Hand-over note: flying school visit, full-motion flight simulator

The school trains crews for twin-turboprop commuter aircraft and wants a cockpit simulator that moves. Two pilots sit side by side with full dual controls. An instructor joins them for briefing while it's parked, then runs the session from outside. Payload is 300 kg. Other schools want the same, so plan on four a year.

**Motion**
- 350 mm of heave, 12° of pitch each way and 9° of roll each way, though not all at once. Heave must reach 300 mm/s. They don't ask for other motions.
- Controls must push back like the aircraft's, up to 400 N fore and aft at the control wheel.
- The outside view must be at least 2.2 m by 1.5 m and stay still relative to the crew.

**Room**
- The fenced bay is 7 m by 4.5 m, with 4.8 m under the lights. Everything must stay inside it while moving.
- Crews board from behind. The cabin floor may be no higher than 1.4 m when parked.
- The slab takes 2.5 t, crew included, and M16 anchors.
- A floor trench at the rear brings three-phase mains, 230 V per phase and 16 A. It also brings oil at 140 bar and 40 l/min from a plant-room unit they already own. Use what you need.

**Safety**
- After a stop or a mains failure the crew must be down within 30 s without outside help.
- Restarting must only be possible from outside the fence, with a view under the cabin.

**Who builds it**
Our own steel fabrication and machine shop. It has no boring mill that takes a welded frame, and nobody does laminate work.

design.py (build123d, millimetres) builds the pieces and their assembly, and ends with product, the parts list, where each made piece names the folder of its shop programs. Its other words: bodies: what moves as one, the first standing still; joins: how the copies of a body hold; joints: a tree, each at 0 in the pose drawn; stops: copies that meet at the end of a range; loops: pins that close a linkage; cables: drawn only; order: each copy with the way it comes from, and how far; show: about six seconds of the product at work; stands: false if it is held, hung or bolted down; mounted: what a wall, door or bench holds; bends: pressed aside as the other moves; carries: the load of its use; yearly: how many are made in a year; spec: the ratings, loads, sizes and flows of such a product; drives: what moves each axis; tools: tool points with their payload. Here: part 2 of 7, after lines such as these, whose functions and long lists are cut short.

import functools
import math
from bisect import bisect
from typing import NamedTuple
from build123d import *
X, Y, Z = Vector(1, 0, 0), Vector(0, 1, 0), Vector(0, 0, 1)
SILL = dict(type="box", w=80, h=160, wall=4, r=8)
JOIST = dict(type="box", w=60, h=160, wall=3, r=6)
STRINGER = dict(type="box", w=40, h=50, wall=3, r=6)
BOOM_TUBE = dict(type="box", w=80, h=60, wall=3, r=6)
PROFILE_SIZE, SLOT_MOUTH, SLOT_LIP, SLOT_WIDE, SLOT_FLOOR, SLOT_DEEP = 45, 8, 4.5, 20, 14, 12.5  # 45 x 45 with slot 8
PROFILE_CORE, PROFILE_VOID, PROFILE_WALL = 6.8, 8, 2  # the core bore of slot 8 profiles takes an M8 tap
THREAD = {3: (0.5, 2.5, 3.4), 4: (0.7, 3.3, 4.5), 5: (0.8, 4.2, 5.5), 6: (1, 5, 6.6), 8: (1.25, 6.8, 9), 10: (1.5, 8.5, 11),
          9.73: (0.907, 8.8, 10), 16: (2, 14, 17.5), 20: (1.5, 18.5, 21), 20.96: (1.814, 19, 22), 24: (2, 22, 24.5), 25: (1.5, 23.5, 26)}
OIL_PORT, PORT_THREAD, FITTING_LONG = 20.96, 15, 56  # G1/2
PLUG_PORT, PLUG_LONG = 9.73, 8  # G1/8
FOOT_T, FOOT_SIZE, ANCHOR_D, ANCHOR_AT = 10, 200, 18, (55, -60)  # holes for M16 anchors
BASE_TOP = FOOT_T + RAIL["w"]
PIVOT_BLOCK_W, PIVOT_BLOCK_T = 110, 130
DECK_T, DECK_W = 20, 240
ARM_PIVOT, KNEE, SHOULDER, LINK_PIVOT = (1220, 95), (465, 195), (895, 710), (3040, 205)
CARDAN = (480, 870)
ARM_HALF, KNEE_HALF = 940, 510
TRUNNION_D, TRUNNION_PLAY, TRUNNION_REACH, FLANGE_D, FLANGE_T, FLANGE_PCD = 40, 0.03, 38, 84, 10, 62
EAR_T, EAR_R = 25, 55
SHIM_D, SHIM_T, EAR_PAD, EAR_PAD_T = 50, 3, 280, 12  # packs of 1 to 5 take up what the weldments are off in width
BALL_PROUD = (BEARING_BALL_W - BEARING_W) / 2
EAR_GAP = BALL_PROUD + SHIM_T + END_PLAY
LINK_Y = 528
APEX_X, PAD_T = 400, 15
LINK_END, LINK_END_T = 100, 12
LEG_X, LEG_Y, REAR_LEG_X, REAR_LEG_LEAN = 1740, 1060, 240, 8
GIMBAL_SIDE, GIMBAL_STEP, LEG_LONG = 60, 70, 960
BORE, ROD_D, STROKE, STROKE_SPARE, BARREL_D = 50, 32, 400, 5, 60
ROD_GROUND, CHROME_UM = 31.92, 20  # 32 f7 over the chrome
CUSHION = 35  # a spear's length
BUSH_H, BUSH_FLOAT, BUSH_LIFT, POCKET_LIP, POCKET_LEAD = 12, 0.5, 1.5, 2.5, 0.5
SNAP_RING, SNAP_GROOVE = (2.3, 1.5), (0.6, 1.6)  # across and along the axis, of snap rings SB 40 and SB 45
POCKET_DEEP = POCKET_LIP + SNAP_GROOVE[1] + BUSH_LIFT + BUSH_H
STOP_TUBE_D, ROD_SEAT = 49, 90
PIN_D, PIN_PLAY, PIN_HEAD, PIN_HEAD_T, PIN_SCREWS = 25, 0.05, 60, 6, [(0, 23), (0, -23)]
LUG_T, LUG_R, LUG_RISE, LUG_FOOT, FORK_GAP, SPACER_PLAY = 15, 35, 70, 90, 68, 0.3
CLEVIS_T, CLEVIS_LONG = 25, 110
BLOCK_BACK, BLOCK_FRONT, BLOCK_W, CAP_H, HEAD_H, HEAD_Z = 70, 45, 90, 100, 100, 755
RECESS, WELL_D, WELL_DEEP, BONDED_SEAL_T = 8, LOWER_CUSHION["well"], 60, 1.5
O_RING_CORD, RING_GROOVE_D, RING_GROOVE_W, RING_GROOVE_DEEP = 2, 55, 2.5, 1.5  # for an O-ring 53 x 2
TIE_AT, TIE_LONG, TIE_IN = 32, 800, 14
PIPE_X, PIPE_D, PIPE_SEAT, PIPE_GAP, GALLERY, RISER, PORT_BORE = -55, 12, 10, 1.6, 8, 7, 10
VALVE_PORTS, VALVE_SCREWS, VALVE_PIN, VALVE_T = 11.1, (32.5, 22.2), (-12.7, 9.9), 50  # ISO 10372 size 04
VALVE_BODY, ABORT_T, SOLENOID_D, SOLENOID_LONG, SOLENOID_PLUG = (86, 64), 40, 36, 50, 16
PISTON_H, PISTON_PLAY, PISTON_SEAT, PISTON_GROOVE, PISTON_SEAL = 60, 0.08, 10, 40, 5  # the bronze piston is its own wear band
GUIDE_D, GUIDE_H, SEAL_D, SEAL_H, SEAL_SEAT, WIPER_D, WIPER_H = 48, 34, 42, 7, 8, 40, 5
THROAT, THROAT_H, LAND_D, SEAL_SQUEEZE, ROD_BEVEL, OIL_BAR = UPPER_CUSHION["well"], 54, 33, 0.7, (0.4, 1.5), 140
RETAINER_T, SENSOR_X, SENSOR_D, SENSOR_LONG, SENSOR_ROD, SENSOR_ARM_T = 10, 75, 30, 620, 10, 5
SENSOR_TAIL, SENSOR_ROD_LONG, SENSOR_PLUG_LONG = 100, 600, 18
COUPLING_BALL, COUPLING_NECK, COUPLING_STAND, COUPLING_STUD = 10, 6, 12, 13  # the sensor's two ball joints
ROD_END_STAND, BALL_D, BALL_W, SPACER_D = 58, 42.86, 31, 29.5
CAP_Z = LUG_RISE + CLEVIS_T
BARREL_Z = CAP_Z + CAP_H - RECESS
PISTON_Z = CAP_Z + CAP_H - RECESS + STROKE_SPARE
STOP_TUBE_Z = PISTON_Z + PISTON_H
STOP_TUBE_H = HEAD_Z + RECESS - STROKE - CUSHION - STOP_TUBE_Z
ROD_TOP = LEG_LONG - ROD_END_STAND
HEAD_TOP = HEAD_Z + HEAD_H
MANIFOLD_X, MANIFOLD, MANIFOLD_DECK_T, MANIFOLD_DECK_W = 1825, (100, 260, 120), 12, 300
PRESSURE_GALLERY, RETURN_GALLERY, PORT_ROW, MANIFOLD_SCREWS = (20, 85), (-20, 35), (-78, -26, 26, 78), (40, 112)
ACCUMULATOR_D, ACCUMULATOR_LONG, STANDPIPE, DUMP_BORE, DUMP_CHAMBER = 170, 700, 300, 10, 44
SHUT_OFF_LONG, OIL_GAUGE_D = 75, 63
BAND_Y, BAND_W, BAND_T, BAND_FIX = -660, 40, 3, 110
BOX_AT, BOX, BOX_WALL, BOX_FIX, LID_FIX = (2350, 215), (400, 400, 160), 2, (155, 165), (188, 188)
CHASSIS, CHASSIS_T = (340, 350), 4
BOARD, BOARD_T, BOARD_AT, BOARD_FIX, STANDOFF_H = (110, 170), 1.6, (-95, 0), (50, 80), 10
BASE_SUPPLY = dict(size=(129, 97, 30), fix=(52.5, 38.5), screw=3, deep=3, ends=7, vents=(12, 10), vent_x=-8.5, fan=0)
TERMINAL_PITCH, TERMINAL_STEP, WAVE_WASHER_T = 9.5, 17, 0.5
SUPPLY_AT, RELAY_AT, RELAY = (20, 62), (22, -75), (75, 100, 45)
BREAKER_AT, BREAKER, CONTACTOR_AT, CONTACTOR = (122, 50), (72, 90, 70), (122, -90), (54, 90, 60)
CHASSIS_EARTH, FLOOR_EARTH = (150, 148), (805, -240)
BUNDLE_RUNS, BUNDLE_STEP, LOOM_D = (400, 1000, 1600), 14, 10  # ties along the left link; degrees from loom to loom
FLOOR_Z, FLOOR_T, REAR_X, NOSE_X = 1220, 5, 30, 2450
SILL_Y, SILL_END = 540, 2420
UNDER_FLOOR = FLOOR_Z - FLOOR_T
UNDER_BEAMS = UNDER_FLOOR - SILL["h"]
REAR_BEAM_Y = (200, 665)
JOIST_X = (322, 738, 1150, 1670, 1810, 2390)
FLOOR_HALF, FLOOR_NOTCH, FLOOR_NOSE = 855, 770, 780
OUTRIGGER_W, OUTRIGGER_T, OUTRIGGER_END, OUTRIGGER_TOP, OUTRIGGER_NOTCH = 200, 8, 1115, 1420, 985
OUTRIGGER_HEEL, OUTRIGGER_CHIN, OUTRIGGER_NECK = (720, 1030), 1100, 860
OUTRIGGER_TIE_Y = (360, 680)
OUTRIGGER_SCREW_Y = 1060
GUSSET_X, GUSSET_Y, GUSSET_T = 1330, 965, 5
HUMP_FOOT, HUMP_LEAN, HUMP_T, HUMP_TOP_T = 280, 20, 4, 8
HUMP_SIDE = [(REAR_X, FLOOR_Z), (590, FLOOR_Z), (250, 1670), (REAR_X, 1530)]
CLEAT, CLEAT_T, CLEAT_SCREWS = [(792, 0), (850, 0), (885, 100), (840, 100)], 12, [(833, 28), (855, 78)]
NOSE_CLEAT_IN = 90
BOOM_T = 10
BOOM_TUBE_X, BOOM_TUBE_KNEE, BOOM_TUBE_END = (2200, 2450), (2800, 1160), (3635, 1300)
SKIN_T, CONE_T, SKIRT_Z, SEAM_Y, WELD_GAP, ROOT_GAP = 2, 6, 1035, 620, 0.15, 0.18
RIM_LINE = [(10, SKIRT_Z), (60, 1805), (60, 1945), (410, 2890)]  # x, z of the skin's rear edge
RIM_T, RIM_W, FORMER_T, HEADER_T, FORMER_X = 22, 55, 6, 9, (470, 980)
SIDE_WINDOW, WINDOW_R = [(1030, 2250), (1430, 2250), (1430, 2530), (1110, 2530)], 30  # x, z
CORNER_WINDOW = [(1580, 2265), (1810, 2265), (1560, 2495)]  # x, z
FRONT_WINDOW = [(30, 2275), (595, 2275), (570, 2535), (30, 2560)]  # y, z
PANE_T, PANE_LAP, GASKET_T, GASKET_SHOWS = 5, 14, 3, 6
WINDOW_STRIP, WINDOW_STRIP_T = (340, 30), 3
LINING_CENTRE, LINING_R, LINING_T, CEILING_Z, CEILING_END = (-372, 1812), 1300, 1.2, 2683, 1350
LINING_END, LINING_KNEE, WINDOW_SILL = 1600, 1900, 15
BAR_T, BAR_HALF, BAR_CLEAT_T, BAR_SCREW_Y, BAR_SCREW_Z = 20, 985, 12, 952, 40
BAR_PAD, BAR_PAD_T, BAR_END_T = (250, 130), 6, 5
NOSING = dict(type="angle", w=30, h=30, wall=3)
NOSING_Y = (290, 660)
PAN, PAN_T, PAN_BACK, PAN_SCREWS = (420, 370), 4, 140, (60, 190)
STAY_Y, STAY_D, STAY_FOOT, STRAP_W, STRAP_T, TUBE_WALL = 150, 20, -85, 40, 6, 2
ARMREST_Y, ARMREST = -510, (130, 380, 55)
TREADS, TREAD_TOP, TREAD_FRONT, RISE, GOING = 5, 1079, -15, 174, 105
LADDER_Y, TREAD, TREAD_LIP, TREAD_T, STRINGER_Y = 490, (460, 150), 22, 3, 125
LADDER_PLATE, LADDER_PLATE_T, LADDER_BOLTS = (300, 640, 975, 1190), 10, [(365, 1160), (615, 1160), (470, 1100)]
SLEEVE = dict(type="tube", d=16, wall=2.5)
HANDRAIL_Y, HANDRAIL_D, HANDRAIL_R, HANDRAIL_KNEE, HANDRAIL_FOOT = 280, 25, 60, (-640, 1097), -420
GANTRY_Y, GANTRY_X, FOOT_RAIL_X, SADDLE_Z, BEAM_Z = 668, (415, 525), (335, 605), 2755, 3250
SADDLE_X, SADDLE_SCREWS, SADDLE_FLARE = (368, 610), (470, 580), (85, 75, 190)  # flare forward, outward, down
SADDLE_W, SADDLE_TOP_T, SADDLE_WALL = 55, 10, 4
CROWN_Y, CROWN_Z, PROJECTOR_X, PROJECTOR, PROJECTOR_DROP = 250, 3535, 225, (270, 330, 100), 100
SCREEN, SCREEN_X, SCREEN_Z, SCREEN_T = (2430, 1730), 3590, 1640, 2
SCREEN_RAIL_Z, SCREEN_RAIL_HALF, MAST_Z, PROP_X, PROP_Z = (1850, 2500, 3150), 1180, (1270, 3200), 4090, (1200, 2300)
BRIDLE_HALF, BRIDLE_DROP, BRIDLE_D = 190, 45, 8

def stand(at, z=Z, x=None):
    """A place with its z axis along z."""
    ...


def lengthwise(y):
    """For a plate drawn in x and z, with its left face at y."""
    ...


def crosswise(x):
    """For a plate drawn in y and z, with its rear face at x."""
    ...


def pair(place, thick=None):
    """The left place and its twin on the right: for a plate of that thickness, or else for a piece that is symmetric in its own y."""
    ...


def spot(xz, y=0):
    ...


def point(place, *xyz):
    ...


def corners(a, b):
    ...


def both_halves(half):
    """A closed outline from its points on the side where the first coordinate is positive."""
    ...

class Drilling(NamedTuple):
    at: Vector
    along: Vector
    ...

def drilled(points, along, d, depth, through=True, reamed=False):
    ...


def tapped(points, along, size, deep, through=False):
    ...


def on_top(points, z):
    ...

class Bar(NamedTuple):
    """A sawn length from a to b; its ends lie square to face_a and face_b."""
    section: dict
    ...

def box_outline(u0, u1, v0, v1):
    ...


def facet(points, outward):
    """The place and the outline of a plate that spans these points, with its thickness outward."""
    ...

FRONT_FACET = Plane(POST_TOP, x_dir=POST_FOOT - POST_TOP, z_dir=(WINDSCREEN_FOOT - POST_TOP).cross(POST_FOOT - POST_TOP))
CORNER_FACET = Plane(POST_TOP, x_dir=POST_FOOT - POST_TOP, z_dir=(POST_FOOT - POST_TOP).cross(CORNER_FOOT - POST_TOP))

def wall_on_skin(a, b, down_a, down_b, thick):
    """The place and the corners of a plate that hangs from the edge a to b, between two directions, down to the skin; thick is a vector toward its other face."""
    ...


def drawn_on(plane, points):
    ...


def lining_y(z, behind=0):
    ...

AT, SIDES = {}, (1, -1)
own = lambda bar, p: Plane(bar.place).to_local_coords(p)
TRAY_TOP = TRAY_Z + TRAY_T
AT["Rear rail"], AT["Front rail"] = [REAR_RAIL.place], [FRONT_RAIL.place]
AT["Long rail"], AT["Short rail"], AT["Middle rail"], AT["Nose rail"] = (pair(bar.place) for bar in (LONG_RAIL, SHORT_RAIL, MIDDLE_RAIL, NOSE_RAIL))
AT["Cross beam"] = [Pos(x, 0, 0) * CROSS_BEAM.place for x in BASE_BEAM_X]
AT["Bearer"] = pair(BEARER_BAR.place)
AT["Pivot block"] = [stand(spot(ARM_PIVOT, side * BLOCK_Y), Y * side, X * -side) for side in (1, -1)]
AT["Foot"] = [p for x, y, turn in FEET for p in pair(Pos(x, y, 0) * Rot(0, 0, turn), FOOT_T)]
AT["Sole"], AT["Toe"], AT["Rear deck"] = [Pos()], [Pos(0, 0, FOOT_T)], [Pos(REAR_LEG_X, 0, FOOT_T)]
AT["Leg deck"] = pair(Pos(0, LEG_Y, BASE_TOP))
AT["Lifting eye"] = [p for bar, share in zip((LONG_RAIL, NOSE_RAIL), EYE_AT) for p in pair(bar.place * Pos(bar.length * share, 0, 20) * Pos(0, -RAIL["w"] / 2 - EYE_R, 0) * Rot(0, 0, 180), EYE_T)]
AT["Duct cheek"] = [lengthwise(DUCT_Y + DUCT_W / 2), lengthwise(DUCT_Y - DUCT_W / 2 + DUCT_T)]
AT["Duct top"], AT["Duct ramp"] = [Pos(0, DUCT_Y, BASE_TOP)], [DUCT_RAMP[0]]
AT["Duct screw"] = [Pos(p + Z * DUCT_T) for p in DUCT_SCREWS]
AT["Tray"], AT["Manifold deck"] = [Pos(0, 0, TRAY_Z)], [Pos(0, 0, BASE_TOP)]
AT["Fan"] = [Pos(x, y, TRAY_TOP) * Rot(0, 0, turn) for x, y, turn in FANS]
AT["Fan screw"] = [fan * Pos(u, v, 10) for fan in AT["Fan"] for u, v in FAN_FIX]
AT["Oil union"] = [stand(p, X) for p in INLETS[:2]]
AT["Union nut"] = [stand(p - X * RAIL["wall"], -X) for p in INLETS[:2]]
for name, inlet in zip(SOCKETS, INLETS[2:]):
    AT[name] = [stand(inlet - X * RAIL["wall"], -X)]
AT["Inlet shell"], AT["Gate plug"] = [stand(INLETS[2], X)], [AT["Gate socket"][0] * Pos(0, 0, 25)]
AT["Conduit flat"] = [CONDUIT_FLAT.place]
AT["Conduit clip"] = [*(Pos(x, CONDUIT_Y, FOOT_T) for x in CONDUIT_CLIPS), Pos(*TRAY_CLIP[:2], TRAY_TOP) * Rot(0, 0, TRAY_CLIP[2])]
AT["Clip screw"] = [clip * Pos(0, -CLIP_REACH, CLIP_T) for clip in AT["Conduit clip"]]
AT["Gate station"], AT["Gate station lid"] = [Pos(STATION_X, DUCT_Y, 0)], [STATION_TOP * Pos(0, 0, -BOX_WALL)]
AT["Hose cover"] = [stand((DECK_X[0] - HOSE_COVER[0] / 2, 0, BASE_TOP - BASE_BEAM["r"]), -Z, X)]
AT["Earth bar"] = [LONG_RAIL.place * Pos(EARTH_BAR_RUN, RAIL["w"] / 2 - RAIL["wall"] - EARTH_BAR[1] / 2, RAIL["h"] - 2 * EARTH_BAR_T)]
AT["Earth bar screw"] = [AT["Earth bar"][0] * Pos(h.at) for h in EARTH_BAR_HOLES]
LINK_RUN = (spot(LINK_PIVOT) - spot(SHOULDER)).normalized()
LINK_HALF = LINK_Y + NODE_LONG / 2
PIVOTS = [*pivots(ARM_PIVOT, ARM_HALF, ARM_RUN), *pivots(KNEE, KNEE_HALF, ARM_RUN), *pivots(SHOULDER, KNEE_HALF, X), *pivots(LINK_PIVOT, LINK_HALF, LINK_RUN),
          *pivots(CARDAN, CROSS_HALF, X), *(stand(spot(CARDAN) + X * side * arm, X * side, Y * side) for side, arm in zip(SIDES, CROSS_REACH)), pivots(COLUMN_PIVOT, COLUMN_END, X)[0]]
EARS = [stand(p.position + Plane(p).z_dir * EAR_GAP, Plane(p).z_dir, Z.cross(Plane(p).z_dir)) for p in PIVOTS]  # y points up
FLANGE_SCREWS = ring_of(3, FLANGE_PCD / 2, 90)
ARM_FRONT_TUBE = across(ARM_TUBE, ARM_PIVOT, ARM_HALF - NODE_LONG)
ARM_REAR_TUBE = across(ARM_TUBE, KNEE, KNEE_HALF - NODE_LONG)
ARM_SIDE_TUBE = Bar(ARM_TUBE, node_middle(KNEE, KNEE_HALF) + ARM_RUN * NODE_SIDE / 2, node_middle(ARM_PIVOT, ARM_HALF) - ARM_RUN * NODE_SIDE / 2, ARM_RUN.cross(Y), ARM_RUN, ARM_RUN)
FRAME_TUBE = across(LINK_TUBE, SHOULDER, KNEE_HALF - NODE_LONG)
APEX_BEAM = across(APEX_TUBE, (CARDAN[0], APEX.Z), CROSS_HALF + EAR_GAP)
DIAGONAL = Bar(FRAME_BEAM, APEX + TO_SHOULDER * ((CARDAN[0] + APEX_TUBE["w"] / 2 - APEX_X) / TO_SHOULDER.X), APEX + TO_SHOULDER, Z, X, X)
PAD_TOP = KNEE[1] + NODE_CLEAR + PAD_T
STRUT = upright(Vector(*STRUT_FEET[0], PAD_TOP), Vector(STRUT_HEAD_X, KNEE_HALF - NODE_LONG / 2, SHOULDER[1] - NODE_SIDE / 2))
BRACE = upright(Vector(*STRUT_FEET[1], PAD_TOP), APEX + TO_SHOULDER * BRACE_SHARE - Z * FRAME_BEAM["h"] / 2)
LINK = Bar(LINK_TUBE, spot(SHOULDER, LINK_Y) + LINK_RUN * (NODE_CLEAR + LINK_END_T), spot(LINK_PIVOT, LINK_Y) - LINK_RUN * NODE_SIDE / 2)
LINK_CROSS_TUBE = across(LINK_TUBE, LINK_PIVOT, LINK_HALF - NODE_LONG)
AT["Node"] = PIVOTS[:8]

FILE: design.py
AT["Pivot bearing"] = AT["Pivot ball"] = PIVOTS
AT["Shim"] = [p * Pos(0, 0, BALL_PROUD) for p in PIVOTS]
AT["Long trunnion"] = [p * Pos(0, 0, PIVOT_BLOCK_T) for p in EARS[:2]]
AT["Trunnion"] = [p * Pos(0, 0, EAR_T) for p in EARS[2:]]
AT["Trunnion screw"] = [p * Pos(u, v, FLANGE_T) for p in AT["Long trunnion"] + AT["Trunnion"] for u, v in FLANGE_SCREWS]
AT["Arm front tube"], AT["Arm rear tube"], AT["Arm side tube"] = [ARM_FRONT_TUBE.place], [ARM_REAR_TUBE.place], pair(ARM_SIDE_TUBE.place, 0)
AT["Frame tube"], AT["Diagonal"] = [FRAME_TUBE.place], pair(DIAGONAL.place, 0)
AT["Strut"], AT["Brace"] = pair(STRUT.place, 0), pair(BRACE.place, 0)
AT["Knee pad"], AT["Apex beam"] = pair(Pos(0, 0, PAD_TOP - PAD_T), PAD_T), [APEX_BEAM.place]
AT["Knee ear"], AT["Pitch ear"], AT["Roll ear"] = EARS[2:4], EARS[8:10], EARS[10:12]
AT["Link ear"] = pair(lengthwise(KNEE_HALF + EAR_GAP + EAR_T) * Pos(*SHOULDER), EAR_T)
AT["Base ear"] = pair(lengthwise(LINK_HALF + EAR_GAP + EAR_T) * Pos(*LINK_PIVOT), EAR_T)
AT["Link end"] = pair(stand(LINK.a, -LINK_RUN, Y), LINK_END_T)
AT["Link"], AT["Link cross tube"] = pair(LINK.place), [LINK_CROSS_TUBE.place]
on_link = lambda run: stand(spot(LINK_PIVOT, LINK_Y) - LINK_RUN * run, LINK_RUN, Y)  # z down the left link, y up
AT["Cable tie"] = [on_link(run) for run in BUNDLE_RUNS]
AT["Cardan cross"] = [Pos(spot(CARDAN))]

# Legs: left, right, rear. A leg's place is the upper pin of its gimbal, with z up the rod and x toward its stroke sensor.
LEG_NAMES = ("left", "right", "rear")
REAR_UP = Z.rotate(Axis.Y, -REAR_LEG_LEAN)
LEG_FEET = [*(Vector(LEG_X, side * LEG_Y, BASE_TOP + DECK_T + LUG_RISE) for side in (1, -1)), Vector(REAR_LEG_X, 0, FOOT_T + DECK_T + LUG_RISE)]
LEGS = [stand(foot + up * GIMBAL_STEP, up, front) for foot, up, front in zip(LEG_FEET, (Z, Z, REAR_UP), (X, X, REAR_UP.cross(Y)))]
LEG_TOPS = [point(leg, 0, 0, LEG_LONG) for leg in LEGS]
on_legs = lambda *places: [leg * p for leg in LEGS for p in places]
OUTSIDE = (Y, -Y, -Y)
# A fork is a place in the middle of its pin, with z toward the pin's head and -y toward the feet of its lugs.
FORKS = [*(stand(p, out, Z.cross(out)) for p, out in zip(LEG_FEET, OUTSIDE)), *on_legs(stand((0, 0, 0), X, -Y)), *(stand(p, out, out.cross(Z)) for p, out in zip(LEG_TOPS, OUTSIDE))]
FORK_W = FORK_GAP + 2 * LUG_T
TIES = corners(TIE_AT, TIE_AT)
VALVE_Z, CAP_TOP, HEAD_PASSAGE = CAP_H / 2, CAP_Z + CAP_H, THROAT_H - 6
PORT_DEEP = BLOCK_BACK + PIPE_X
LUG_HOLES = [*drilled([(0, 0, LUG_T)], -Z, PIN_D, LUG_T, reamed=True), *tapped(on_top(PIN_SCREWS, LUG_T), -Z, 6, LUG_T, True)]
CLEVIS_HOLES = [*tapped(on_top(TIES, CLEVIS_T), -Z, 10, TIE_IN + 2), *tapped([(SENSOR_X, 0, CLEVIS_T)], -Z, 6, COUPLING_STUD + 2)]
CAP_HOLES = [*drilled(on_top(TIES, CAP_H), -Z, THREAD[10][2], CAP_H),
             *drilled([(-BLOCK_BACK, 0, VALVE_Z - VALVE_PORTS)], X, GALLERY, BLOCK_BACK - WELL_D / 2 + 3, False),  # B, to the full bore side
             *drilled([(-BLOCK_BACK, u, VALVE_Z + v) for u, v in ((0, VALVE_PORTS), (VALVE_PORTS, 0), (-VALVE_PORTS, 0))], X, GALLERY, PORT_DEEP + 2, False),  # A, T, P
             *drilled([(-BLOCK_BACK, VALVE_PIN[0], VALVE_Z + VALVE_PIN[1])], X, 3.5, 3, False),  # for the valve's locating pin
             *drilled([(PIPE_X, 0, CAP_H - PIPE_SEAT)], -Z, RISER, CAP_H - PIPE_SEAT - VALVE_Z - VALVE_PORTS, False),
             *(h for side in (1, -1) for h in (*tapped([(PIPE_X, side * BLOCK_W / 2, VALVE_Z)], Y * -side, OIL_PORT, PORT_THREAD),
                                               *drilled([(PIPE_X, side * BLOCK_W / 2, VALVE_Z)], Y * -side, PORT_BORE, BLOCK_W / 2 - VALVE_PORTS - 1, False))),
             *tapped([(-BLOCK_BACK, u, VALVE_Z + v) for u, v in corners(*VALVE_SCREWS)], X, 8, 13)]
HEAD_HOLES = [*drilled(on_top(TIES, HEAD_H), -Z, THREAD[10][2], HEAD_H),
              *drilled([(PIPE_X, 0, PIPE_SEAT)], Z, RISER, HEAD_PASSAGE - PIPE_SEAT, False),
              *tapped([(-BLOCK_BACK, 0, HEAD_PASSAGE)], X, PLUG_PORT, PLUG_LONG + 2), *drilled([(-BLOCK_BACK, 0, HEAD_PASSAGE)], X, GALLERY, BLOCK_BACK - THROAT / 2 + 3, False)]
RETAINER_HOLES = drilled(on_top(TIES, RETAINER_T), -Z, THREAD[10][2], RETAINER_T)
ROD_Z = STOP_TUBE_Z + STOP_TUBE_H + CUSHION - ROD_SEAT
ROD = Bar(dict(type="round", d=ROD_GROUND), Z * ROD_Z, Z * ROD_TOP, X)
ROD_HOLES = [*tapped([(0, 0, 0)], X, 16, 28), *tapped([(ROD.length, 0, 0)], -X, 24, 40)]
BARREL = Bar(dict(type="tube", d=BARREL_D, wall=(BARREL_D - BORE) / 2), Z * BARREL_Z, Z * (HEAD_Z + RECESS), X)
FEED_PIPE = Bar(dict(type="tube", d=PIPE_D, wall=2), Vector(PIPE_X, 0, CAP_TOP - PIPE_SEAT + PIPE_GAP), Vector(PIPE_X, 0, HEAD_Z + PIPE_SEAT - PIPE_GAP), X)
ABORT_FACE = stand((-BLOCK_BACK, 0, CAP_Z + VALVE_Z), -X, Y)
VALVE_FACE = ABORT_FACE * Pos(0, 0, ABORT_T)
VALVE_PLUG, VALVE_PLUG_LONG = stand((0, 20, VALVE_T + 18), Y), 22
SOLENOID = stand((0, VALVE_BODY[1] / 2, ABORT_T / 2), Y)
SENSOR_PLUG = stand((SENSOR_D / 2, 0, SENSOR_TAIL + 25), X)

AT["Lug"] = [fork * Pos(0, 0, z) for fork in FORKS[:8] for z in (FORK_GAP / 2, -FORK_W / 2)]
AT["Pin"] = [fork * Pos(0, 0, FORK_W / 2) for fork in FORKS]
AT["Pin screw"] = [head * Pos(u, v, PIN_HEAD_T) for head in AT["Pin"] for u, v in PIN_SCREWS]
AT["Pin bush"] = [fork * Rot(turn, 0, 0) * Pos(0, 0, GIMBAL_SIDE / 2) for fork in FORKS[:6] for turn in (0, 180)]
AT["Spacer"] = [fork * Rot(turn, 0, 0) * Pos(0, 0, BALL_W / 2) for fork in FORKS[6:] for turn in (0, 180)]
AT["Rod end ball"] = [Pos(p) for p in LEG_TOPS]
AT["Gimbal"], AT["Clevis plate"], AT["Cap"], AT["Head"], AT["Retainer"] = (on_legs(Pos(0, 0, z)) for z in (0, LUG_RISE, CAP_Z, HEAD_Z, HEAD_TOP))
AT["Barrel"], AT["Feed pipe"], AT["Piston rod"] = (on_legs(bar.place) for bar in (BARREL, FEED_PIPE, ROD))
AT["Stop tube"] = on_legs(Pos(0, 0, STOP_TUBE_Z))
CAP_FLOOR, HEAD_FLOOR = Pos(BARREL.a), stand(BARREL.b, -Z)
AT["Cap bush"], AT["Head bush"] = on_legs(CAP_FLOOR * Pos(0, 0, -POCKET_DEEP)), on_legs(HEAD_FLOOR * Pos(0, 0, BUSH_LIFT - POCKET_DEEP))  # one lies on its seat, one on its ring
AT["Cap snap ring"], AT["Head snap ring"] = (on_legs(floor * Pos(0, 0, -POCKET_LIP - SNAP_GROOVE[1])) for floor in (CAP_FLOOR, HEAD_FLOOR))
AT["Barrel ring"] = on_legs(Pos(BARREL.a - Z * RING_GROOVE_DEEP / 2), Pos(BARREL.b + Z * RING_GROOVE_DEEP / 2))
AT["Pipe O-ring"] = on_legs(Pos(FEED_PIPE.a - Z * PIPE_GAP / 2), Pos(FEED_PIPE.b + Z * PIPE_GAP / 2))
AT["Tie rod"] = on_legs(*(Pos(u, v, CAP_Z - TIE_IN + TIE_LONG) for u, v in TIES))
AT["Tie nut"] = on_legs(*(Pos(u, v, HEAD_TOP + RETAINER_T) for u, v in TIES))
AT["Piston"], AT["Piston seal"], AT["Rod guide"], AT["Wiper"], AT["Sensor arm"], AT["Jam nut"], AT["Rod end"] = (
    on_legs(Pos(0, 0, z)) for z in (PISTON_Z, PISTON_Z + (PISTON_H - PISTON_SEAL) / 2, HEAD_TOP - GUIDE_H, HEAD_TOP - WIPER_H, ROD_TOP, ROD_TOP + SENSOR_ARM_T, LEG_LONG))
AT["Rod seal"], AT["Bonded seal"], AT["Piston screw"] = (on_legs(stand(Z * z, -Z)) for z in (HEAD_TOP - GUIDE_H, PISTON_Z - CUSHION, PISTON_Z - CUSHION - BONDED_SEAL_T))
AT["Head plug"] = on_legs(stand((-BLOCK_BACK, 0, HEAD_Z + HEAD_PASSAGE), -X))
AT["Abort valve"], AT["Servo valve"] = on_legs(ABORT_FACE), on_legs(VALVE_FACE)
AT["Valve screw"] = on_legs(*(VALVE_FACE * Pos(u, v, VALVE_T) for u, v in corners(*VALVE_SCREWS)))
AT["Stroke sensor"], AT["Sensor rod"], AT["Sensor nut"] = (on_legs(Pos(SENSOR_X, 0, z)) for z in (CAP_Z + COUPLING_STAND, ROD_TOP - COUPLING_STAND, ROD_TOP + SENSOR_ARM_T))
AT["Sensor coupling"] = on_legs(Pos(SENSOR_X, 0, CAP_Z), stand((SENSOR_X, 0, ROD_TOP), -Z))
AT["Leg nipple"] = on_legs(*(stand((PIPE_X, side * BLOCK_W / 2, CAP_Z + VALVE_Z), Y * side) for side in (1, -1)))

# Manifold and control box
MANIFOLD_AT = Pos(MANIFOLD_X, 0, BASE_TOP + MANIFOLD_DECK_T)
HALF_X, HALF_Y, MANIFOLD_H = MANIFOLD[0] / 2, MANIFOLD[1] / 2, MANIFOLD[2]
(P_X, P_Z), (T_X, T_Z) = PRESSURE_GALLERY, RETURN_GALLERY
PUMP_PORT = (PORT_ROW[1], P_Z)
port = lambda at, along, deep, d=10: [*tapped([at], along, OIL_PORT, PORT_THREAD), *drilled([at], along, d, deep, False)]
*CARTRIDGES, GAUGE_PORT = (Vector(P_X, y, MANIFOLD_H) for y in PORT_ROW)  # relief, dump and drain valve, each from the pressure gallery to the return
MANIFOLD_HOLES = [*(h for x, z in (PRESSURE_GALLERY, RETURN_GALLERY) for side in (1, -1) for h in port((x, side * HALF_Y, z), Y * -side, HALF_Y + 2, 14)),
                  *(h for y in PORT_ROW for h in port((-HALF_X, y, P_Z), X, HALF_X + P_X)),
                  *(h for y in PORT_ROW for h in port((-HALF_X, y, T_Z), X, HALF_X + (P_X + DUMP_BORE / 2 + 1 if y != GAUGE_PORT.Y else T_X))),
                  *(Drilling(at, -Z, THREAD[OIL_PORT][1], DUMP_CHAMBER, OIL_PORT, PORT_THREAD) for at in CARTRIDGES),  # the pressure gallery passes round their sleeves
                  *drilled(CARTRIDGES, -Z, DUMP_BORE, MANIFOLD_H - T_Z, False, reamed=True), *port(GAUGE_PORT, -Z, MANIFOLD_H - P_Z), *port((T_X, 0, MANIFOLD_H), -Z, MANIFOLD_H - T_Z),
                  *drilled(on_top(corners(*MANIFOLD_SCREWS), MANIFOLD_H), -Z, THREAD[8][2], MANIFOLD_H)]
MANIFOLD_DECK_HOLES = tapped([(MANIFOLD_X + u, v, MANIFOLD_DECK_T) for u, v in corners(*MANIFOLD_SCREWS)], -Z, 8, MANIFOLD_DECK_T, True)
ACCUMULATOR_AT = point(MANIFOLD_AT, P_X, -HALF_Y, P_Z)
BAND_HOLES = tapped([(ACCUMULATOR_AT.X + side * BAND_FIX, 0, MANIFOLD_DECK_T) for side in SIDES], -Z, 8, MANIFOLD_DECK_T, True)
BOX_PLACE = Pos(*BOX_AT, TRAY_TOP)
CHASSIS_PLACE = BOX_PLACE * Pos(0, 0, BOX_WALL + 8)
CHASSIS_TOP = CHASSIS_PLACE * Pos(0, 0, CHASSIS_T)
UNIT_FIX = [(0, 58), (0, -58)]
CHASSIS_HOLES = [*tapped([(BOARD_AT[0] + u, BOARD_AT[1] + v, CHASSIS_T) for u, v in corners(*BOARD_FIX)], -Z, 3, CHASSIS_T, True),
                 *tapped(on_top([*((x + u, y + v) for x, y in (RELAY_AT, BREAKER_AT, CONTACTOR_AT) for u, v in UNIT_FIX), CHASSIS_EARTH], CHASSIS_T), -Z, 4, CHASSIS_T, True)]
SUPPLY_SCREWS = [(SUPPLY_AT[0] + v, SUPPLY_AT[1] + u) for u, v in corners(*BASE_SUPPLY["fix"])]

AT["Manifold"], AT["Accumulator"] = [MANIFOLD_AT], [stand(ACCUMULATOR_AT, -Y)]
AT["Accumulator deck"], AT["Accumulator band"] = [Pos(0, BAND_Y, BASE_TOP)], [lengthwise(BAND_Y) * Pos(ACCUMULATOR_AT.X, ACCUMULATOR_AT.Z)]
AT["Band screw"] = [AT["Accumulator deck"][0] * Pos(h.at + Z * BAND_T) for h in BAND_HOLES]
AT["Manifold screw"] = [MANIFOLD_AT * Pos(u, v, MANIFOLD_H) for u, v in corners(*MANIFOLD_SCREWS)]
AT["Shut-off valve"] = [MANIFOLD_AT * stand((-HALF_X, *PUMP_PORT), -X)]
AT["Manifold nipple"] = [MANIFOLD_AT * stand((-HALF_X - SHUT_OFF_LONG * ((y, z) == PUMP_PORT), y, z), -X) for y in PORT_ROW for z in (P_Z, T_Z)]
AT["Hose nut"] = AT["Hose tail"] = AT["Oil union"] + AT["Manifold nipple"] + AT["Leg nipple"]
AT["Gallery plug"] = [MANIFOLD_AT * stand((T_X, side * HALF_Y, T_Z), Y * side) for side in (1, -1)]
AT["Pressure sensor"] = [MANIFOLD_AT * stand((P_X, HALF_Y, P_Z), Y)]
AT["Relief valve"], AT["Dump valve"], AT["Drain valve"], AT["Oil gauge"] = ([MANIFOLD_AT * Pos(at)] for at in (*CARTRIDGES, GAUGE_PORT))
AT["Standpipe"] = [MANIFOLD_AT * Pos(T_X, 0, MANIFOLD_H)]
AT["Return accumulator"] = [AT["Standpipe"][0] * Pos(0, 0, STANDPIPE)]
AT["Control box"], AT["Box lid"], AT["Chassis"] = [BOX_PLACE], [BOX_PLACE * Pos(0, 0, BOX[2])], [CHASSIS_PLACE]
AT["Box screw"] = [CHASSIS_TOP * Pos(u, v, 0) for u, v in corners(*BOX_FIX)]
AT["Lid screw"] = [AT["Box lid"][0] * Pos(u, v, BOX_WALL) for u, v in corners(*LID_FIX)]
AT["Board standoff"] = [CHASSIS_TOP * Pos(*BOARD_AT) * Pos(u, v, 0) for u, v in corners(*BOARD_FIX)]
AT["Amplifier board"] = [CHASSIS_TOP * Pos(*BOARD_AT, STANDOFF_H)]
AT["Board screw"] = [p * Pos(0, 0, STANDOFF_H + BOARD_T) for p in AT["Board standoff"]]
AT["Safety relay"], AT["Mains breaker"], AT["Contactor"] = ([CHASSIS_TOP * Pos(*at)] for at in (RELAY_AT, BREAKER_AT, CONTACTOR_AT))
AT["Base supply"] = AT["Base supply cover"] = [CHASSIS_TOP * Pos(*SUPPLY_AT) * Rot(0, 0, 90)]
AT["Base supply washer"] = [CHASSIS_PLACE * stand((u, v, 0), -Z) for u, v in SUPPLY_SCREWS]
AT["Base supply screw"] = [p * Pos(0, 0, WAVE_WASHER_T) for p in AT["Base supply washer"]]

# Platform
MID_BEAM = UNDER_FLOOR - SILL["h"] / 2
SILL_OUT, SILL_IN = SILL_Y + SILL["w"] / 2, SILL_Y - SILL["w"] / 2
SILL_BAR = Bar(SILL, Vector(REAR_X + JOIST["w"], SILL_Y, MID_BEAM), Vector(SILL_END, SILL_Y, MID_BEAM))
JOIST_BAR = Bar(JOIST, Vector(0, -SILL_IN, MID_BEAM), Vector(0, SILL_IN, MID_BEAM))
REAR_BEAM = Bar(JOIST, *(Vector(REAR_X + JOIST["w"] / 2, y, MID_BEAM) for y in REAR_BEAM_Y))
REAR_BEAM_HOLES = drilled([own(REAR_BEAM, Vector(REAR_X, y, z)) for y, z in LADDER_BOLTS], -Y, SLEEVE["d"], JOIST["w"])
LADDER_SLEEVE = Bar(SLEEVE, X * REAR_X, X * (REAR_X + JOIST["w"]))
OUTRIGGER_X = (LEG_X - OUTRIGGER_W / 2, LEG_X + OUTRIGGER_W / 2)
INNER_W = OUTRIGGER_W - 2 * OUTRIGGER_T
SEAT_Z = LEG_TOPS[0].Z + LUG_RISE
CHIN = (OUTRIGGER_NOTCH, OUTRIGGER_CHIN)
OUTRIGGER_WEB = [(SILL_OUT, UNDER_BEAMS), (OUTRIGGER_TIE_Y[1] + 10, UNDER_BEAMS), OUTRIGGER_HEEL, CHIN, (OUTRIGGER_NOTCH, SEAT_Z), (OUTRIGGER_END, SEAT_Z), (OUTRIGGER_END, OUTRIGGER_TOP),
                 (OUTRIGGER_NECK, OUTRIGGER_TOP), (FLOOR_NOTCH + 5, UNDER_FLOOR), (SILL_OUT, UNDER_FLOOR)]
between_webs = lambda a, b, inward: facet([Vector(LEG_X + side * INNER_W / 2, *p) for p, side in ((a, -1), (a, 1), (b, 1), (b, -1))], inward)
OUTRIGGER_BELLY = between_webs(OUTRIGGER_HEEL, CHIN, Z)
OUTRIGGER_WALL = between_webs((OUTRIGGER_NOTCH, OUTRIGGER_CHIN + OUTRIGGER_T + 1), (OUTRIGGER_NOTCH, SEAT_Z), -Y)
OUTRIGGER_FACE = between_webs((OUTRIGGER_END, SEAT_Z + LUG_T), (OUTRIGGER_END, OUTRIGGER_TOP), -Y)
OUTRIGGER_TOP_HOLES = tapped([(0, OUTRIGGER_SCREW_Y, OUTRIGGER_T)], -Z, 10, OUTRIGGER_T, True)
GUSSET_PLAN = [(GUSSET_X, SILL_OUT), (OUTRIGGER_X[0], SILL_OUT), (OUTRIGGER_X[0], GUSSET_Y)]
GUSSET_SIDE = facet([Vector(*GUSSET_PLAN[k], z) for k, z in ((0, UNDER_BEAMS + 10), (2, OUTRIGGER_CHIN), (2, UNDER_FLOOR - GUSSET_T), (0, UNDER_FLOOR - GUSSET_T))], Y)
hump = lambda k, side: Vector(HUMP_SIDE[k][0], side * (HUMP_FOOT - (HUMP_SIDE[k][1] - FLOOR_Z) * math.tan(math.radians(HUMP_LEAN))), HUMP_SIDE[k][1])
HUMP_FLANK = facet([hump(k, 1) for k in range(4)], Y)
HUMP_FRONT = facet([hump(1, -1), hump(1, 1), hump(2, 1), hump(2, -1)], X)
SLOPE = (hump(2, 0) - hump(3, 0)).normalized()
HUMP_TOP = stand(hump(3, 0), SLOPE.cross(Y), SLOPE)
HUMP_TOP_LONG = (hump(2, 0) - hump(3, 0)).length
HUMP_TOP_HOLES = tapped([(u, 0, HUMP_TOP_T) for u in PAN_SCREWS], -Z, 8, HUMP_TOP_T, True)
CLEAT_HOLES = tapped(on_top(CLEAT_SCREWS, CLEAT_T), -Z, 8, CLEAT_T, True)
BULKHEAD_X = NOSE_X - FORMER_T
FRAME_X = [*FORMER_X, BULKHEAD_X]
CLEAT_IN = (0, 0, NOSE_CLEAT_IN)
former_holes = lambda inward: [(side * (u - inward), FLOOR_Z + v, THREAD[8][2]) for side in (1, -1) for u, v in CLEAT_SCREWS]
FLOOR_PLAN = [(REAR_X, FLOOR_HALF), (OUTRIGGER_X[0] - 5, FLOOR_HALF), (OUTRIGGER_X[0] - 5, FLOOR_NOTCH), (OUTRIGGER_X[1] + 5, FLOOR_NOTCH),
              (OUTRIGGER_X[1] + 5, FLOOR_HALF - 10), (BULKHEAD_X, FLOOR_NOSE)]
BOOM_Y = SILL_OUT + BOOM_T
BOOM_PATH = [spot(xz, SILL_Y) for xz in (*((x, UNDER_BEAMS - BOOM_TUBE["h"] / 2) for x in BOOM_TUBE_X), BOOM_TUBE_KNEE, BOOM_TUBE_END)]
BOOM_RUNS = [(b - a).normalized() for a, b in zip(BOOM_PATH, BOOM_PATH[1:])]
BOOM_CUTS = [BOOM_RUNS[0], BOOM_RUNS[0] + BOOM_RUNS[1], BOOM_RUNS[1] + BOOM_RUNS[2], BOOM_RUNS[2]]
BOOM_ROOT, BOOM_NECK, BOOM_SPAR = (Bar(BOOM_TUBE, *BOOM_PATH[k:k + 2], Z, *BOOM_CUTS[k:k + 2]) for k in range(3))
BRIDLE_PATH = [Vector(0, side * BRIDLE_HALF, z) for side, z in ((-1, 0), (-1, -BRIDLE_DROP), (1, -BRIDLE_DROP), (1, 0))]

AT["Sill"], AT["Rear beam"] = pair(SILL_BAR.place), pair(REAR_BEAM.place)
AT["Ladder sleeve"] = [Pos(0, y, z) * LADDER_SLEEVE.place for y, z in LADDER_BOLTS]
AT["Joist"] = [Pos(x, 0, 0) * JOIST_BAR.place for x in JOIST_X]
AT["Ear pad"], AT["Bridle"] = [Pos(x, 0, UNDER_BEAMS - EAR_PAD_T) for x in JOIST_X[:2]], [Pos(x, 0, UNDER_BEAMS) for x in JOIST_X[2:5:2]]
AT["Keel"] = pair(lengthwise(FORK_W / 2) * Pos(LEG_TOPS[2].X, LEG_TOPS[2].Z), LUG_T)
AT["Floor"] = [Pos(0, 0, UNDER_FLOOR)]
AT["Outrigger web"] = [p for x in (OUTRIGGER_X[0], OUTRIGGER_X[1] - OUTRIGGER_T) for p in pair(crosswise(x), OUTRIGGER_T)]
AT["Outrigger belly"], AT["Outrigger wall"], AT["Outrigger face"] = (pair(f[0], OUTRIGGER_T) for f in (OUTRIGGER_BELLY, OUTRIGGER_WALL, OUTRIGGER_FACE))
AT["Outrigger seat"], AT["Outrigger top"] = pair(Pos(LEG_X, 0, SEAT_Z), LUG_T), pair(Pos(LEG_X, 0, OUTRIGGER_TOP), OUTRIGGER_T)

AT["Outrigger screw"] = [Pos(LEG_X, side * OUTRIGGER_SCREW_Y, OUTRIGGER_TOP + OUTRIGGER_T) for side in SIDES]
AT["Outrigger tie"] = pair(Pos(LEG_X, 0, UNDER_BEAMS - OUTRIGGER_T), OUTRIGGER_T)
AT["Gusset top"], AT["Gusset side"] = pair(Pos(0, 0, UNDER_FLOOR - GUSSET_T), GUSSET_T), pair(GUSSET_SIDE[0], GUSSET_T)
AT["Hump flank"], AT["Hump front"], AT["Hump top"], AT["Hump back"] = pair(HUMP_FLANK[0], HUMP_T), [HUMP_FRONT[0]], [HUMP_TOP], [crosswise(REAR_X - HUMP_T)]
AT["Cleat"] = [p for x, inward in zip(FRAME_X, CLEAT_IN) for p in pair(crosswise(x - CLEAT_T) * Pos(-inward, FLOOR_Z), CLEAT_T)]
AT["Former screw"] = [crosswise(x + FORMER_T) * Pos(u, v) for x, inward in zip(FRAME_X, CLEAT_IN) for u, v, _ in former_holes(inward)]
AT["Boom"] = pair(lengthwise(BOOM_Y), BOOM_T)
AT["Boom root"], AT["Boom neck"], AT["Boom spar"] = (pair(bar.place) for bar in (BOOM_ROOT, BOOM_NECK, BOOM_SPAR))

# Shell
BAR_X, (BAR_LOW, BAR_HIGH) = RIM_LINE[1][0] - WELD_GAP, (RIM_LINE[1][1], RIM_LINE[2][1])
BAR_Z = (BAR_LOW + BAR_HIGH) / 2
LOWER_PLANE, UPPER_PLANE = (Plane(spot(a), x_dir=Y, z_dir=Y.cross(spot(b) - spot(a))).offset(-WELD_GAP) for a, b in (RIM_LINE[:2], RIM_LINE[2:]))
HOOP_INSET = SKIN_T + WELD_GAP
BAR_SCREWS = [(BAR_SCREW_Y, BAR_Z + side * BAR_SCREW_Z) for side in (1, -1)]
BAR_CLEAT_HOLES = tapped(on_top(BAR_SCREWS, BAR_CLEAT_T), -Z, 8, BAR_CLEAT_T, True)
BAR_REAR = BAR_X - BAR_T
STRAP_SCREWS = [(side * STAY_Y, BAR_Z + dz) for side in (1, -1) for dz in (45, -45)]
RAIL_SCREWS = [(HANDRAIL_Y, BAR_Z + dz) for dz in (45, -45)]
ARMREST_SCREWS = [(ARMREST_Y + dy, BAR_Z + 40) for dy in (120, -120)]
CROSS_BAR = Bar(dict(type="rect", w=BAR_T, h=BAR_HIGH - BAR_LOW), Vector(BAR_X - BAR_T / 2, -BAR_HALF, BAR_Z), Vector(BAR_X - BAR_T / 2, BAR_HALF, BAR_Z))
on_bar = lambda points: [own(CROSS_BAR, Vector(BAR_REAR, y, z)) for y, z in points]
CROSS_BAR_HOLES = [*drilled(on_bar([*both_halves(BAR_SCREWS), *ARMREST_SCREWS]), -Y, THREAD[8][2], BAR_T), *tapped(on_bar(STRAP_SCREWS + RAIL_SCREWS), -Y, 8, BAR_T, True)]
NOSING_BAR = Bar(NOSING, *(Vector(REAR_X - NOSING["wall"], y, FLOOR_Z + NOSING["wall"]) for y in NOSING_Y), -Z)
GLASS_DEEP = SKIN_T + GASKET_T
SILL_Z, LINTEL_Z = SIDE_WINDOW[0][1] - WINDOW_SILL, SIDE_WINDOW[3][1] + WINDOW_SILL
on_lining = lambda x, z: facet([Vector(x + u, lining_y(z + v), z + v) for u, v in box_outline(0, WINDOW_STRIP[0], 0, WINDOW_STRIP[1])], -Y)[0]


def on_facet(plane, points, axis):
    """Corners that are given across that axis, laid on a window facet."""
    starts = [Vector(0, *p) if axis == X else spot(p) for p in points]
    return drawn_on(plane, [p + axis * ((plane.origin - p).dot(plane.z_dir) / axis.dot(plane.z_dir)) for p in starts])


FRONT_PANE, CORNER_PANE = on_facet(FRONT_FACET, FRONT_WINDOW, X), on_facet(CORNER_FACET, CORNER_WINDOW, Y)

for name in ("Left skin", "Right skin", "Roof skin", "Left window blank", "Right window blank", "Left lining", "Right lining"):
    AT[name] = [Pos()]
AT["Nose cone"] = [Pos(WELD_GAP, 0, 0)]
AT["Rear former"], AT["Front former"], AT["Bulkhead"] = ([crosswise(x)] for x in FRAME_X)
AT["Lower hoop"], AT["Upper hoop"] = pair(LOWER_PLANE.location, FORMER_T), [UPPER_PLANE.location]
AT["Lower rim"], AT["Upper rim"] = pair(LOWER_PLANE.offset(-RIM_T).location, RIM_T), [UPPER_PLANE.offset(-RIM_T).location]
AT["Header"] = pair(UPPER_PLANE.offset(FORMER_T).location, HEADER_T)
AT["Ceiling"] = [Pos(0, 0, CEILING_Z)]
AT["Bar cleat"], AT["Cross bar"] = pair(crosswise(BAR_X), BAR_CLEAT_T), [CROSS_BAR.place]
AT["Bar end plate"] = [crosswise(BAR_REAR - BAR_END_T) * Pos(side * BAR_SCREW_Y, BAR_Z) for side in SIDES]
AT["Bar screw"] = [stand((BAR_REAR - BAR_END_T, y, z), -X) for y, z in both_halves(BAR_SCREWS)]
AT["Armrest screw"] = [stand((BAR_REAR, y, z), -X) for y, z in ARMREST_SCREWS]
AT["Armrest"] = [Pos(BAR_X, ARMREST_Y, BAR_HIGH)]
AT["Bar pad"] = [crosswise(BAR_REAR - BAR_PAD_T) * Pos(0, BAR_Z)]
AT["Window strip"] = [p for z in (SILL_Z - WINDOW_STRIP[1], LINTEL_Z) for p in pair(on_lining(CEILING_END - WINDOW_STRIP[0], z), WINDOW_STRIP_T)]
AT["Nosing"] = [Pos(0, dy, 0) * NOSING_BAR.place for dy in (0, -sum(NOSING_Y))]
AT["Front gasket"], AT["Corner gasket"] = (pair(f.offset(-GLASS_DEEP).location, GASKET_T) for f in (FRONT_FACET, CORNER_FACET))
AT["Front pane"], AT["Corner pane"] = (pair(f.offset(-GLASS_DEEP - PANE_T).location, PANE_T) for f in (FRONT_FACET, CORNER_FACET))

# Instructor's seat and ladder
PAN_PLACE = HUMP_TOP * Pos(0, 0, HUMP_TOP_T)
STRAP_FACE = BAR_REAR - STRAP_T
STAY_PATH = [point(PAN_PLACE, STAY_FOOT, 0, PAN_T), point(PAN_PLACE, STAY_FOOT, 0, PAN_T + 70), Vector(STRAP_FACE - 80, 0, BAR_Z), Vector(STRAP_FACE, 0, BAR_Z)]
tread_at = lambda k, y=LADDER_Y: Vector(TREAD_FRONT - k * GOING, y, TREAD_TOP - k * RISE)  # the middle of its front top edge
LADDER_DOWN = Vector(-GOING, 0, -RISE).normalized()
LADDER_BACK = Y.cross(LADDER_DOWN)
UNDER_LIP = TREAD_LIP + 1
stringer_line = tread_at(0, 0) - Z * UNDER_LIP - LADDER_BACK * STRINGER["h"] / 2
LADDER_FACE = REAR_X - LADDER_PLATE_T
STRINGER_BAR = Bar(STRINGER, stringer_line + LADDER_DOWN * ((LADDER_FACE - stringer_line.X) / LADDER_DOWN.X), stringer_line + LADDER_DOWN * ((TREADS - 1) * math.hypot(RISE, GOING) + 70), LADDER_BACK, X)
HANDRAIL_PATH = [Vector(STRAP_FACE, 0, BAR_Z), Vector(STRAP_FACE - 85, 0, BAR_Z), spot(HANDRAIL_KNEE), Vector(HANDRAIL_FOOT, 0, tread_at(3).Z + 80), Vector(HANDRAIL_FOOT, 0, tread_at(3).Z)]

AT["Seat pan"], AT["Seat stay"] = [PAN_PLACE], pair(Pos(0, STAY_Y, 0))
AT["Pan screw"] = [PAN_PLACE * Pos(u, 0, PAN_T) for u in PAN_SCREWS]
AT["Strap"] = [crosswise(STRAP_FACE) * Pos(y, BAR_Z) for y in (STAY_Y, -STAY_Y, HANDRAIL_Y)]
AT["Strap screw"] = [stand((STRAP_FACE, y, z), -X) for y, z in STRAP_SCREWS + RAIL_SCREWS]
AT["Ladder plate"], AT["Handrail"] = [crosswise(LADDER_FACE)], [Pos(0, HANDRAIL_Y, 0)]
AT["Stringer"] = [Pos(0, LADDER_Y + side * STRINGER_Y, 0) * STRINGER_BAR.place for side in (1, -1)]
AT["Tread"] = [stand(tread_at(k) - X * TREAD[1] / 2, -Z, Y) for k in range(TREADS)]
AT["Tread bracket"] = [stand(tread_at(k, LADDER_Y + side * STRINGER_Y + GUSSET_T / 2), -Y, X) for k in range(TREADS) for side in (1, -1)]
AT["Ladder bolt"] = [stand((LADDER_FACE, y, z), -X) for y, z in LADDER_BOLTS]
AT["Ladder nut"] = [stand((REAR_X + JOIST["w"], y, z), X) for y, z in LADDER_BOLTS]

# Gantry and screen frame
HALF = PROFILE_SIZE / 2
SLOT = [(SLOT_MOUTH / 2, HALF), (SLOT_MOUTH / 2, HALF - SLOT_LIP), (SLOT_WIDE / 2, HALF - SLOT_LIP), (SLOT_WIDE / 2, HALF - SLOT_DEEP + 3), (SLOT_FLOOR / 2, HALF - SLOT_DEEP)]
VOID = box_outline(*2 * (HALF - PROFILE_WALL - PROFILE_VOID, HALF - PROFILE_WALL))
quarters = lambda points: [[tuple(Vector(u, v).rotate(Axis.Z, turn))[:2] for u, v in points] for turn in (0, 90, 180, 270)]
PROFILE = dict(type="polygon", outline=sum(quarters([(HALF, HALF), *both_halves(SLOT)]), []), holes=quarters(VOID), core=PROFILE_CORE)
profile = lambda a, b, up=Z: Bar(PROFILE, Vector(a), Vector(b), up)
SUNK = HALF - SLOT_DEEP  # from the middle of a profile to the seat of a screw's head
bolted = lambda along, side: [*drilled([(u, 0, side * HALF) for u in along], Z * -side, 14, SLOT_LIP + 1, False), *drilled([(u, 0, side * SUNK) for u in along], Z * -side, THREAD[8][2], 2 * SUNK)]
located = lambda along, side: drilled([(u, 0, side * HALF) for u in along], Z * -side, THREAD[8][2], HALF + SUNK)  # takes a screw's tip, beyond its slot nut
end_tapped = lambda bar: [*tapped([(0, 0, 0)], X, 8, 22), *tapped([(bar.length, 0, 0)], -X, 8, 22)]
FOOT_RAIL = profile((FOOT_RAIL_X[0], 0, SADDLE_Z + HALF), (FOOT_RAIL_X[1], 0, SADDLE_Z + HALF))
POST = profile(Z * (SADDLE_Z + PROFILE_SIZE), Z * BEAM_Z, X)
BEAM = profile((0, -GANTRY_Y - HALF, BEAM_Z + HALF), (0, GANTRY_Y + HALF, BEAM_Z + HALF))
CROWN_POST = profile(Z * (BEAM_Z + PROFILE_SIZE), Z * CROWN_Z, X)
CROWN_BEAM = profile((0, -CROWN_Y - HALF, CROWN_Z + HALF), (0, CROWN_Y + HALF, CROWN_Z + HALF))
PROJECTOR_SCREWS = (PROJECTOR_X - 25, PROJECTOR_X + 25)
JIB = profile(*((x, 0, CROWN_BEAM.a.Z + PROFILE_SIZE) for x in (PROJECTOR_X - 60, GANTRY_X[1] + 40)))
FOOT_RAIL_HOLES = [*bolted([x - FOOT_RAIL.a.X for x in GANTRY_X], -1), *bolted([x - FOOT_RAIL.a.X for x in SADDLE_SCREWS], 1)]
BEAM_HOLES = [*bolted([HALF, BEAM.length - HALF], 1), *bolted([BEAM.length / 2 + side * CROWN_Y for side in (1, -1)], -1)]
CROWN_BEAM_HOLES = [*bolted([HALF, CROWN_BEAM.length - HALF], 1), *bolted([CROWN_BEAM.length / 2], -1)]
JIB_HOLES = [*located([x - JIB.a.X for x in GANTRY_X], -1), *bolted([x - JIB.a.X for x in PROJECTOR_SCREWS], 1)]
RAIL_X, MAST_Y = SCREEN_X + SCREEN_T + HALF, BOOM_Y + HALF
MAST_X = RAIL_X + PROFILE_SIZE
MAST = profile(Z * MAST_Z[0], Z * MAST_Z[1], X)
PROP = profile(Z * PROP_Z[0], Z * PROP_Z[1], X)
TIE = profile((MAST_X + HALF, 0, PROP_Z[1] - 60), (PROP_X - HALF, 0, PROP_Z[1] - 60))
SCREEN_RAIL = profile((RAIL_X, -SCREEN_RAIL_HALF, 0), (RAIL_X, SCREEN_RAIL_HALF, 0), X)
BOOM_SCREWS = [(MAST_X, 1300), (MAST_X, 1365), (PROP_X, 1360)]
BOOM_HOLES = tapped(on_top(BOOM_SCREWS, BOOM_T), -Z, 8, BOOM_T, True)
sideways = lambda along: [*drilled([(u, -HALF, 0) for u in along], Y, 14, SLOT_LIP + 1, False), *drilled([(u, -SUNK, 0) for u in along], Y, THREAD[8][2], 2 * SUNK), *drilled([(u, HALF, 0) for u in along], -Y, 14, SLOT_LIP + 1, False)]
MAST_HOLES = [*bolted([z - MAST_Z[0] for z in SCREEN_RAIL_Z], 1), *bolted([TIE.a.Z - MAST_Z[0]], -1), *sideways([z - MAST_Z[0] for _, z in BOOM_SCREWS[:2]])]
PROP_HOLES = [*bolted([TIE.a.Z - PROP_Z[0]], 1), *sideways([BOOM_SCREWS[2][1] - PROP_Z[0]])]
SCREEN_RAIL_HOLES = located([SCREEN_RAIL_HALF + side * MAST_Y for side in (1, -1)], 1)
SADDLE_HOLES = tapped([(x, 0, SADDLE_TOP_T) for x in SADDLE_SCREWS], -Z, 8, SADDLE_TOP_T, True)
FLARE_FORWARD, FLARE_OUT = X * SADDLE_FLARE[0] / SADDLE_FLARE[2], Y * SADDLE_FLARE[1] / SADDLE_FLARE[2]  # for each millimetre down
saddle_edge = lambda x, side, down=0: Vector(x, GANTRY_Y + side * SADDLE_W / 2, SADDLE_Z - down) + FLARE_OUT * down * (side > 0)
SADDLE_BACK, SADDLE_RIB = (wall_on_skin(saddle_edge(x, -1, SADDLE_TOP_T), saddle_edge(x, 1, SADDLE_TOP_T), -Z, FLARE_OUT - Z, X * SADDLE_WALL) for x in (SADDLE_X[0], SADDLE_X[1] - 3 * SADDLE_WALL))
SADDLE_FRONT = wall_on_skin(saddle_edge(SADDLE_X[1], -1), saddle_edge(SADDLE_X[1], 1), FLARE_FORWARD - Z, FLARE_FORWARD + FLARE_OUT - Z, X * SADDLE_WALL)
SADDLE_CHEEK = wall_on_skin(saddle_edge(SADDLE_X[0], 1), saddle_edge(SADDLE_X[1], 1), FLARE_OUT - Z, FLARE_FORWARD + FLARE_OUT - Z, Y * SADDLE_WALL)
stations = lambda half: [(x, side * half) for x in GANTRY_X for side in SIDES]

AT["Foot rail"] = [Pos(0, side * GANTRY_Y, 0) * FOOT_RAIL.place for side in SIDES]
AT["Gantry post"], AT["Crown post"] = ([Pos(x, y, 0) * bar.place for x, y in stations(half)] for bar, half in ((POST, GANTRY_Y), (CROWN_POST, CROWN_Y)))
AT["Gantry beam"], AT["Crown beam"] = ([Pos(x, 0, 0) * bar.place for x in GANTRY_X] for bar in (BEAM, CROWN_BEAM))
AT["Jib"], AT["Projector"] = [JIB.place], [Pos(PROJECTOR_X, 0, JIB.a.Z - HALF)]
AT["End cap"] = [place * stand((k * bar.length, 0, 0), X * (2 * k - 1)) for name, bar in (("Foot rail", FOOT_RAIL), ("Gantry beam", BEAM), ("Crown beam", CROWN_BEAM)) for place in AT[name] for k in (0, 1)]
AT["Post screw"] = [*(stand((x, y, bar.a.Z + side * SUNK), Z * side) for bar, half, side in ((FOOT_RAIL, GANTRY_Y, -1), (BEAM, CROWN_Y, -1), (BEAM, GANTRY_Y, 1), (CROWN_BEAM, CROWN_Y, 1)) for x, y in stations(half))]
AT["Jib screw"] = [stand((x, 0, CROWN_BEAM.a.Z - SUNK), -Z) for x in GANTRY_X]
AT["Projector screw"] = [Pos(x, 0, JIB.a.Z + SUNK) for x in PROJECTOR_SCREWS]
AT["Saddle top"] = pair(Pos(0, GANTRY_Y, SADDLE_Z - SADDLE_TOP_T))
AT["Saddle back"], AT["Saddle rib"], AT["Saddle front"], AT["Saddle cheek"] = (pair(wall[0], SADDLE_WALL) for wall in (SADDLE_BACK, SADDLE_RIB, SADDLE_FRONT, SADDLE_CHEEK))
AT["Saddle screw"] = [Pos(x, side * GANTRY_Y, SADDLE_Z + HALF + SUNK) for side in SIDES for x in SADDLE_SCREWS]
AT["Mast"], AT["Prop"] = ([Pos(x, side * MAST_Y, 0) * bar.place for side in SIDES] for x, bar in ((MAST_X, MAST), (PROP_X, PROP)))
AT["Tie"] = [Pos(0, side * MAST_Y, 0) * TIE.place for side in SIDES]
AT["Tie screw"] = [stand((x + way * SUNK, side * MAST_Y, TIE.a.Z), X * way) for side in SIDES for x, way in ((MAST_X, -1), (PROP_X, 1))]
AT["Mast screw"] = [stand((x, side * (MAST_Y + SUNK), z), Y * side) for side in SIDES for x, z in BOOM_SCREWS]
AT["Screen rail"] = [Pos(0, 0, z) * SCREEN_RAIL.place for z in SCREEN_RAIL_Z]
AT["Screen rail screw"] = [stand((MAST_X + SUNK, side * MAST_Y, z), X) for z in SCREEN_RAIL_Z for side in SIDES]
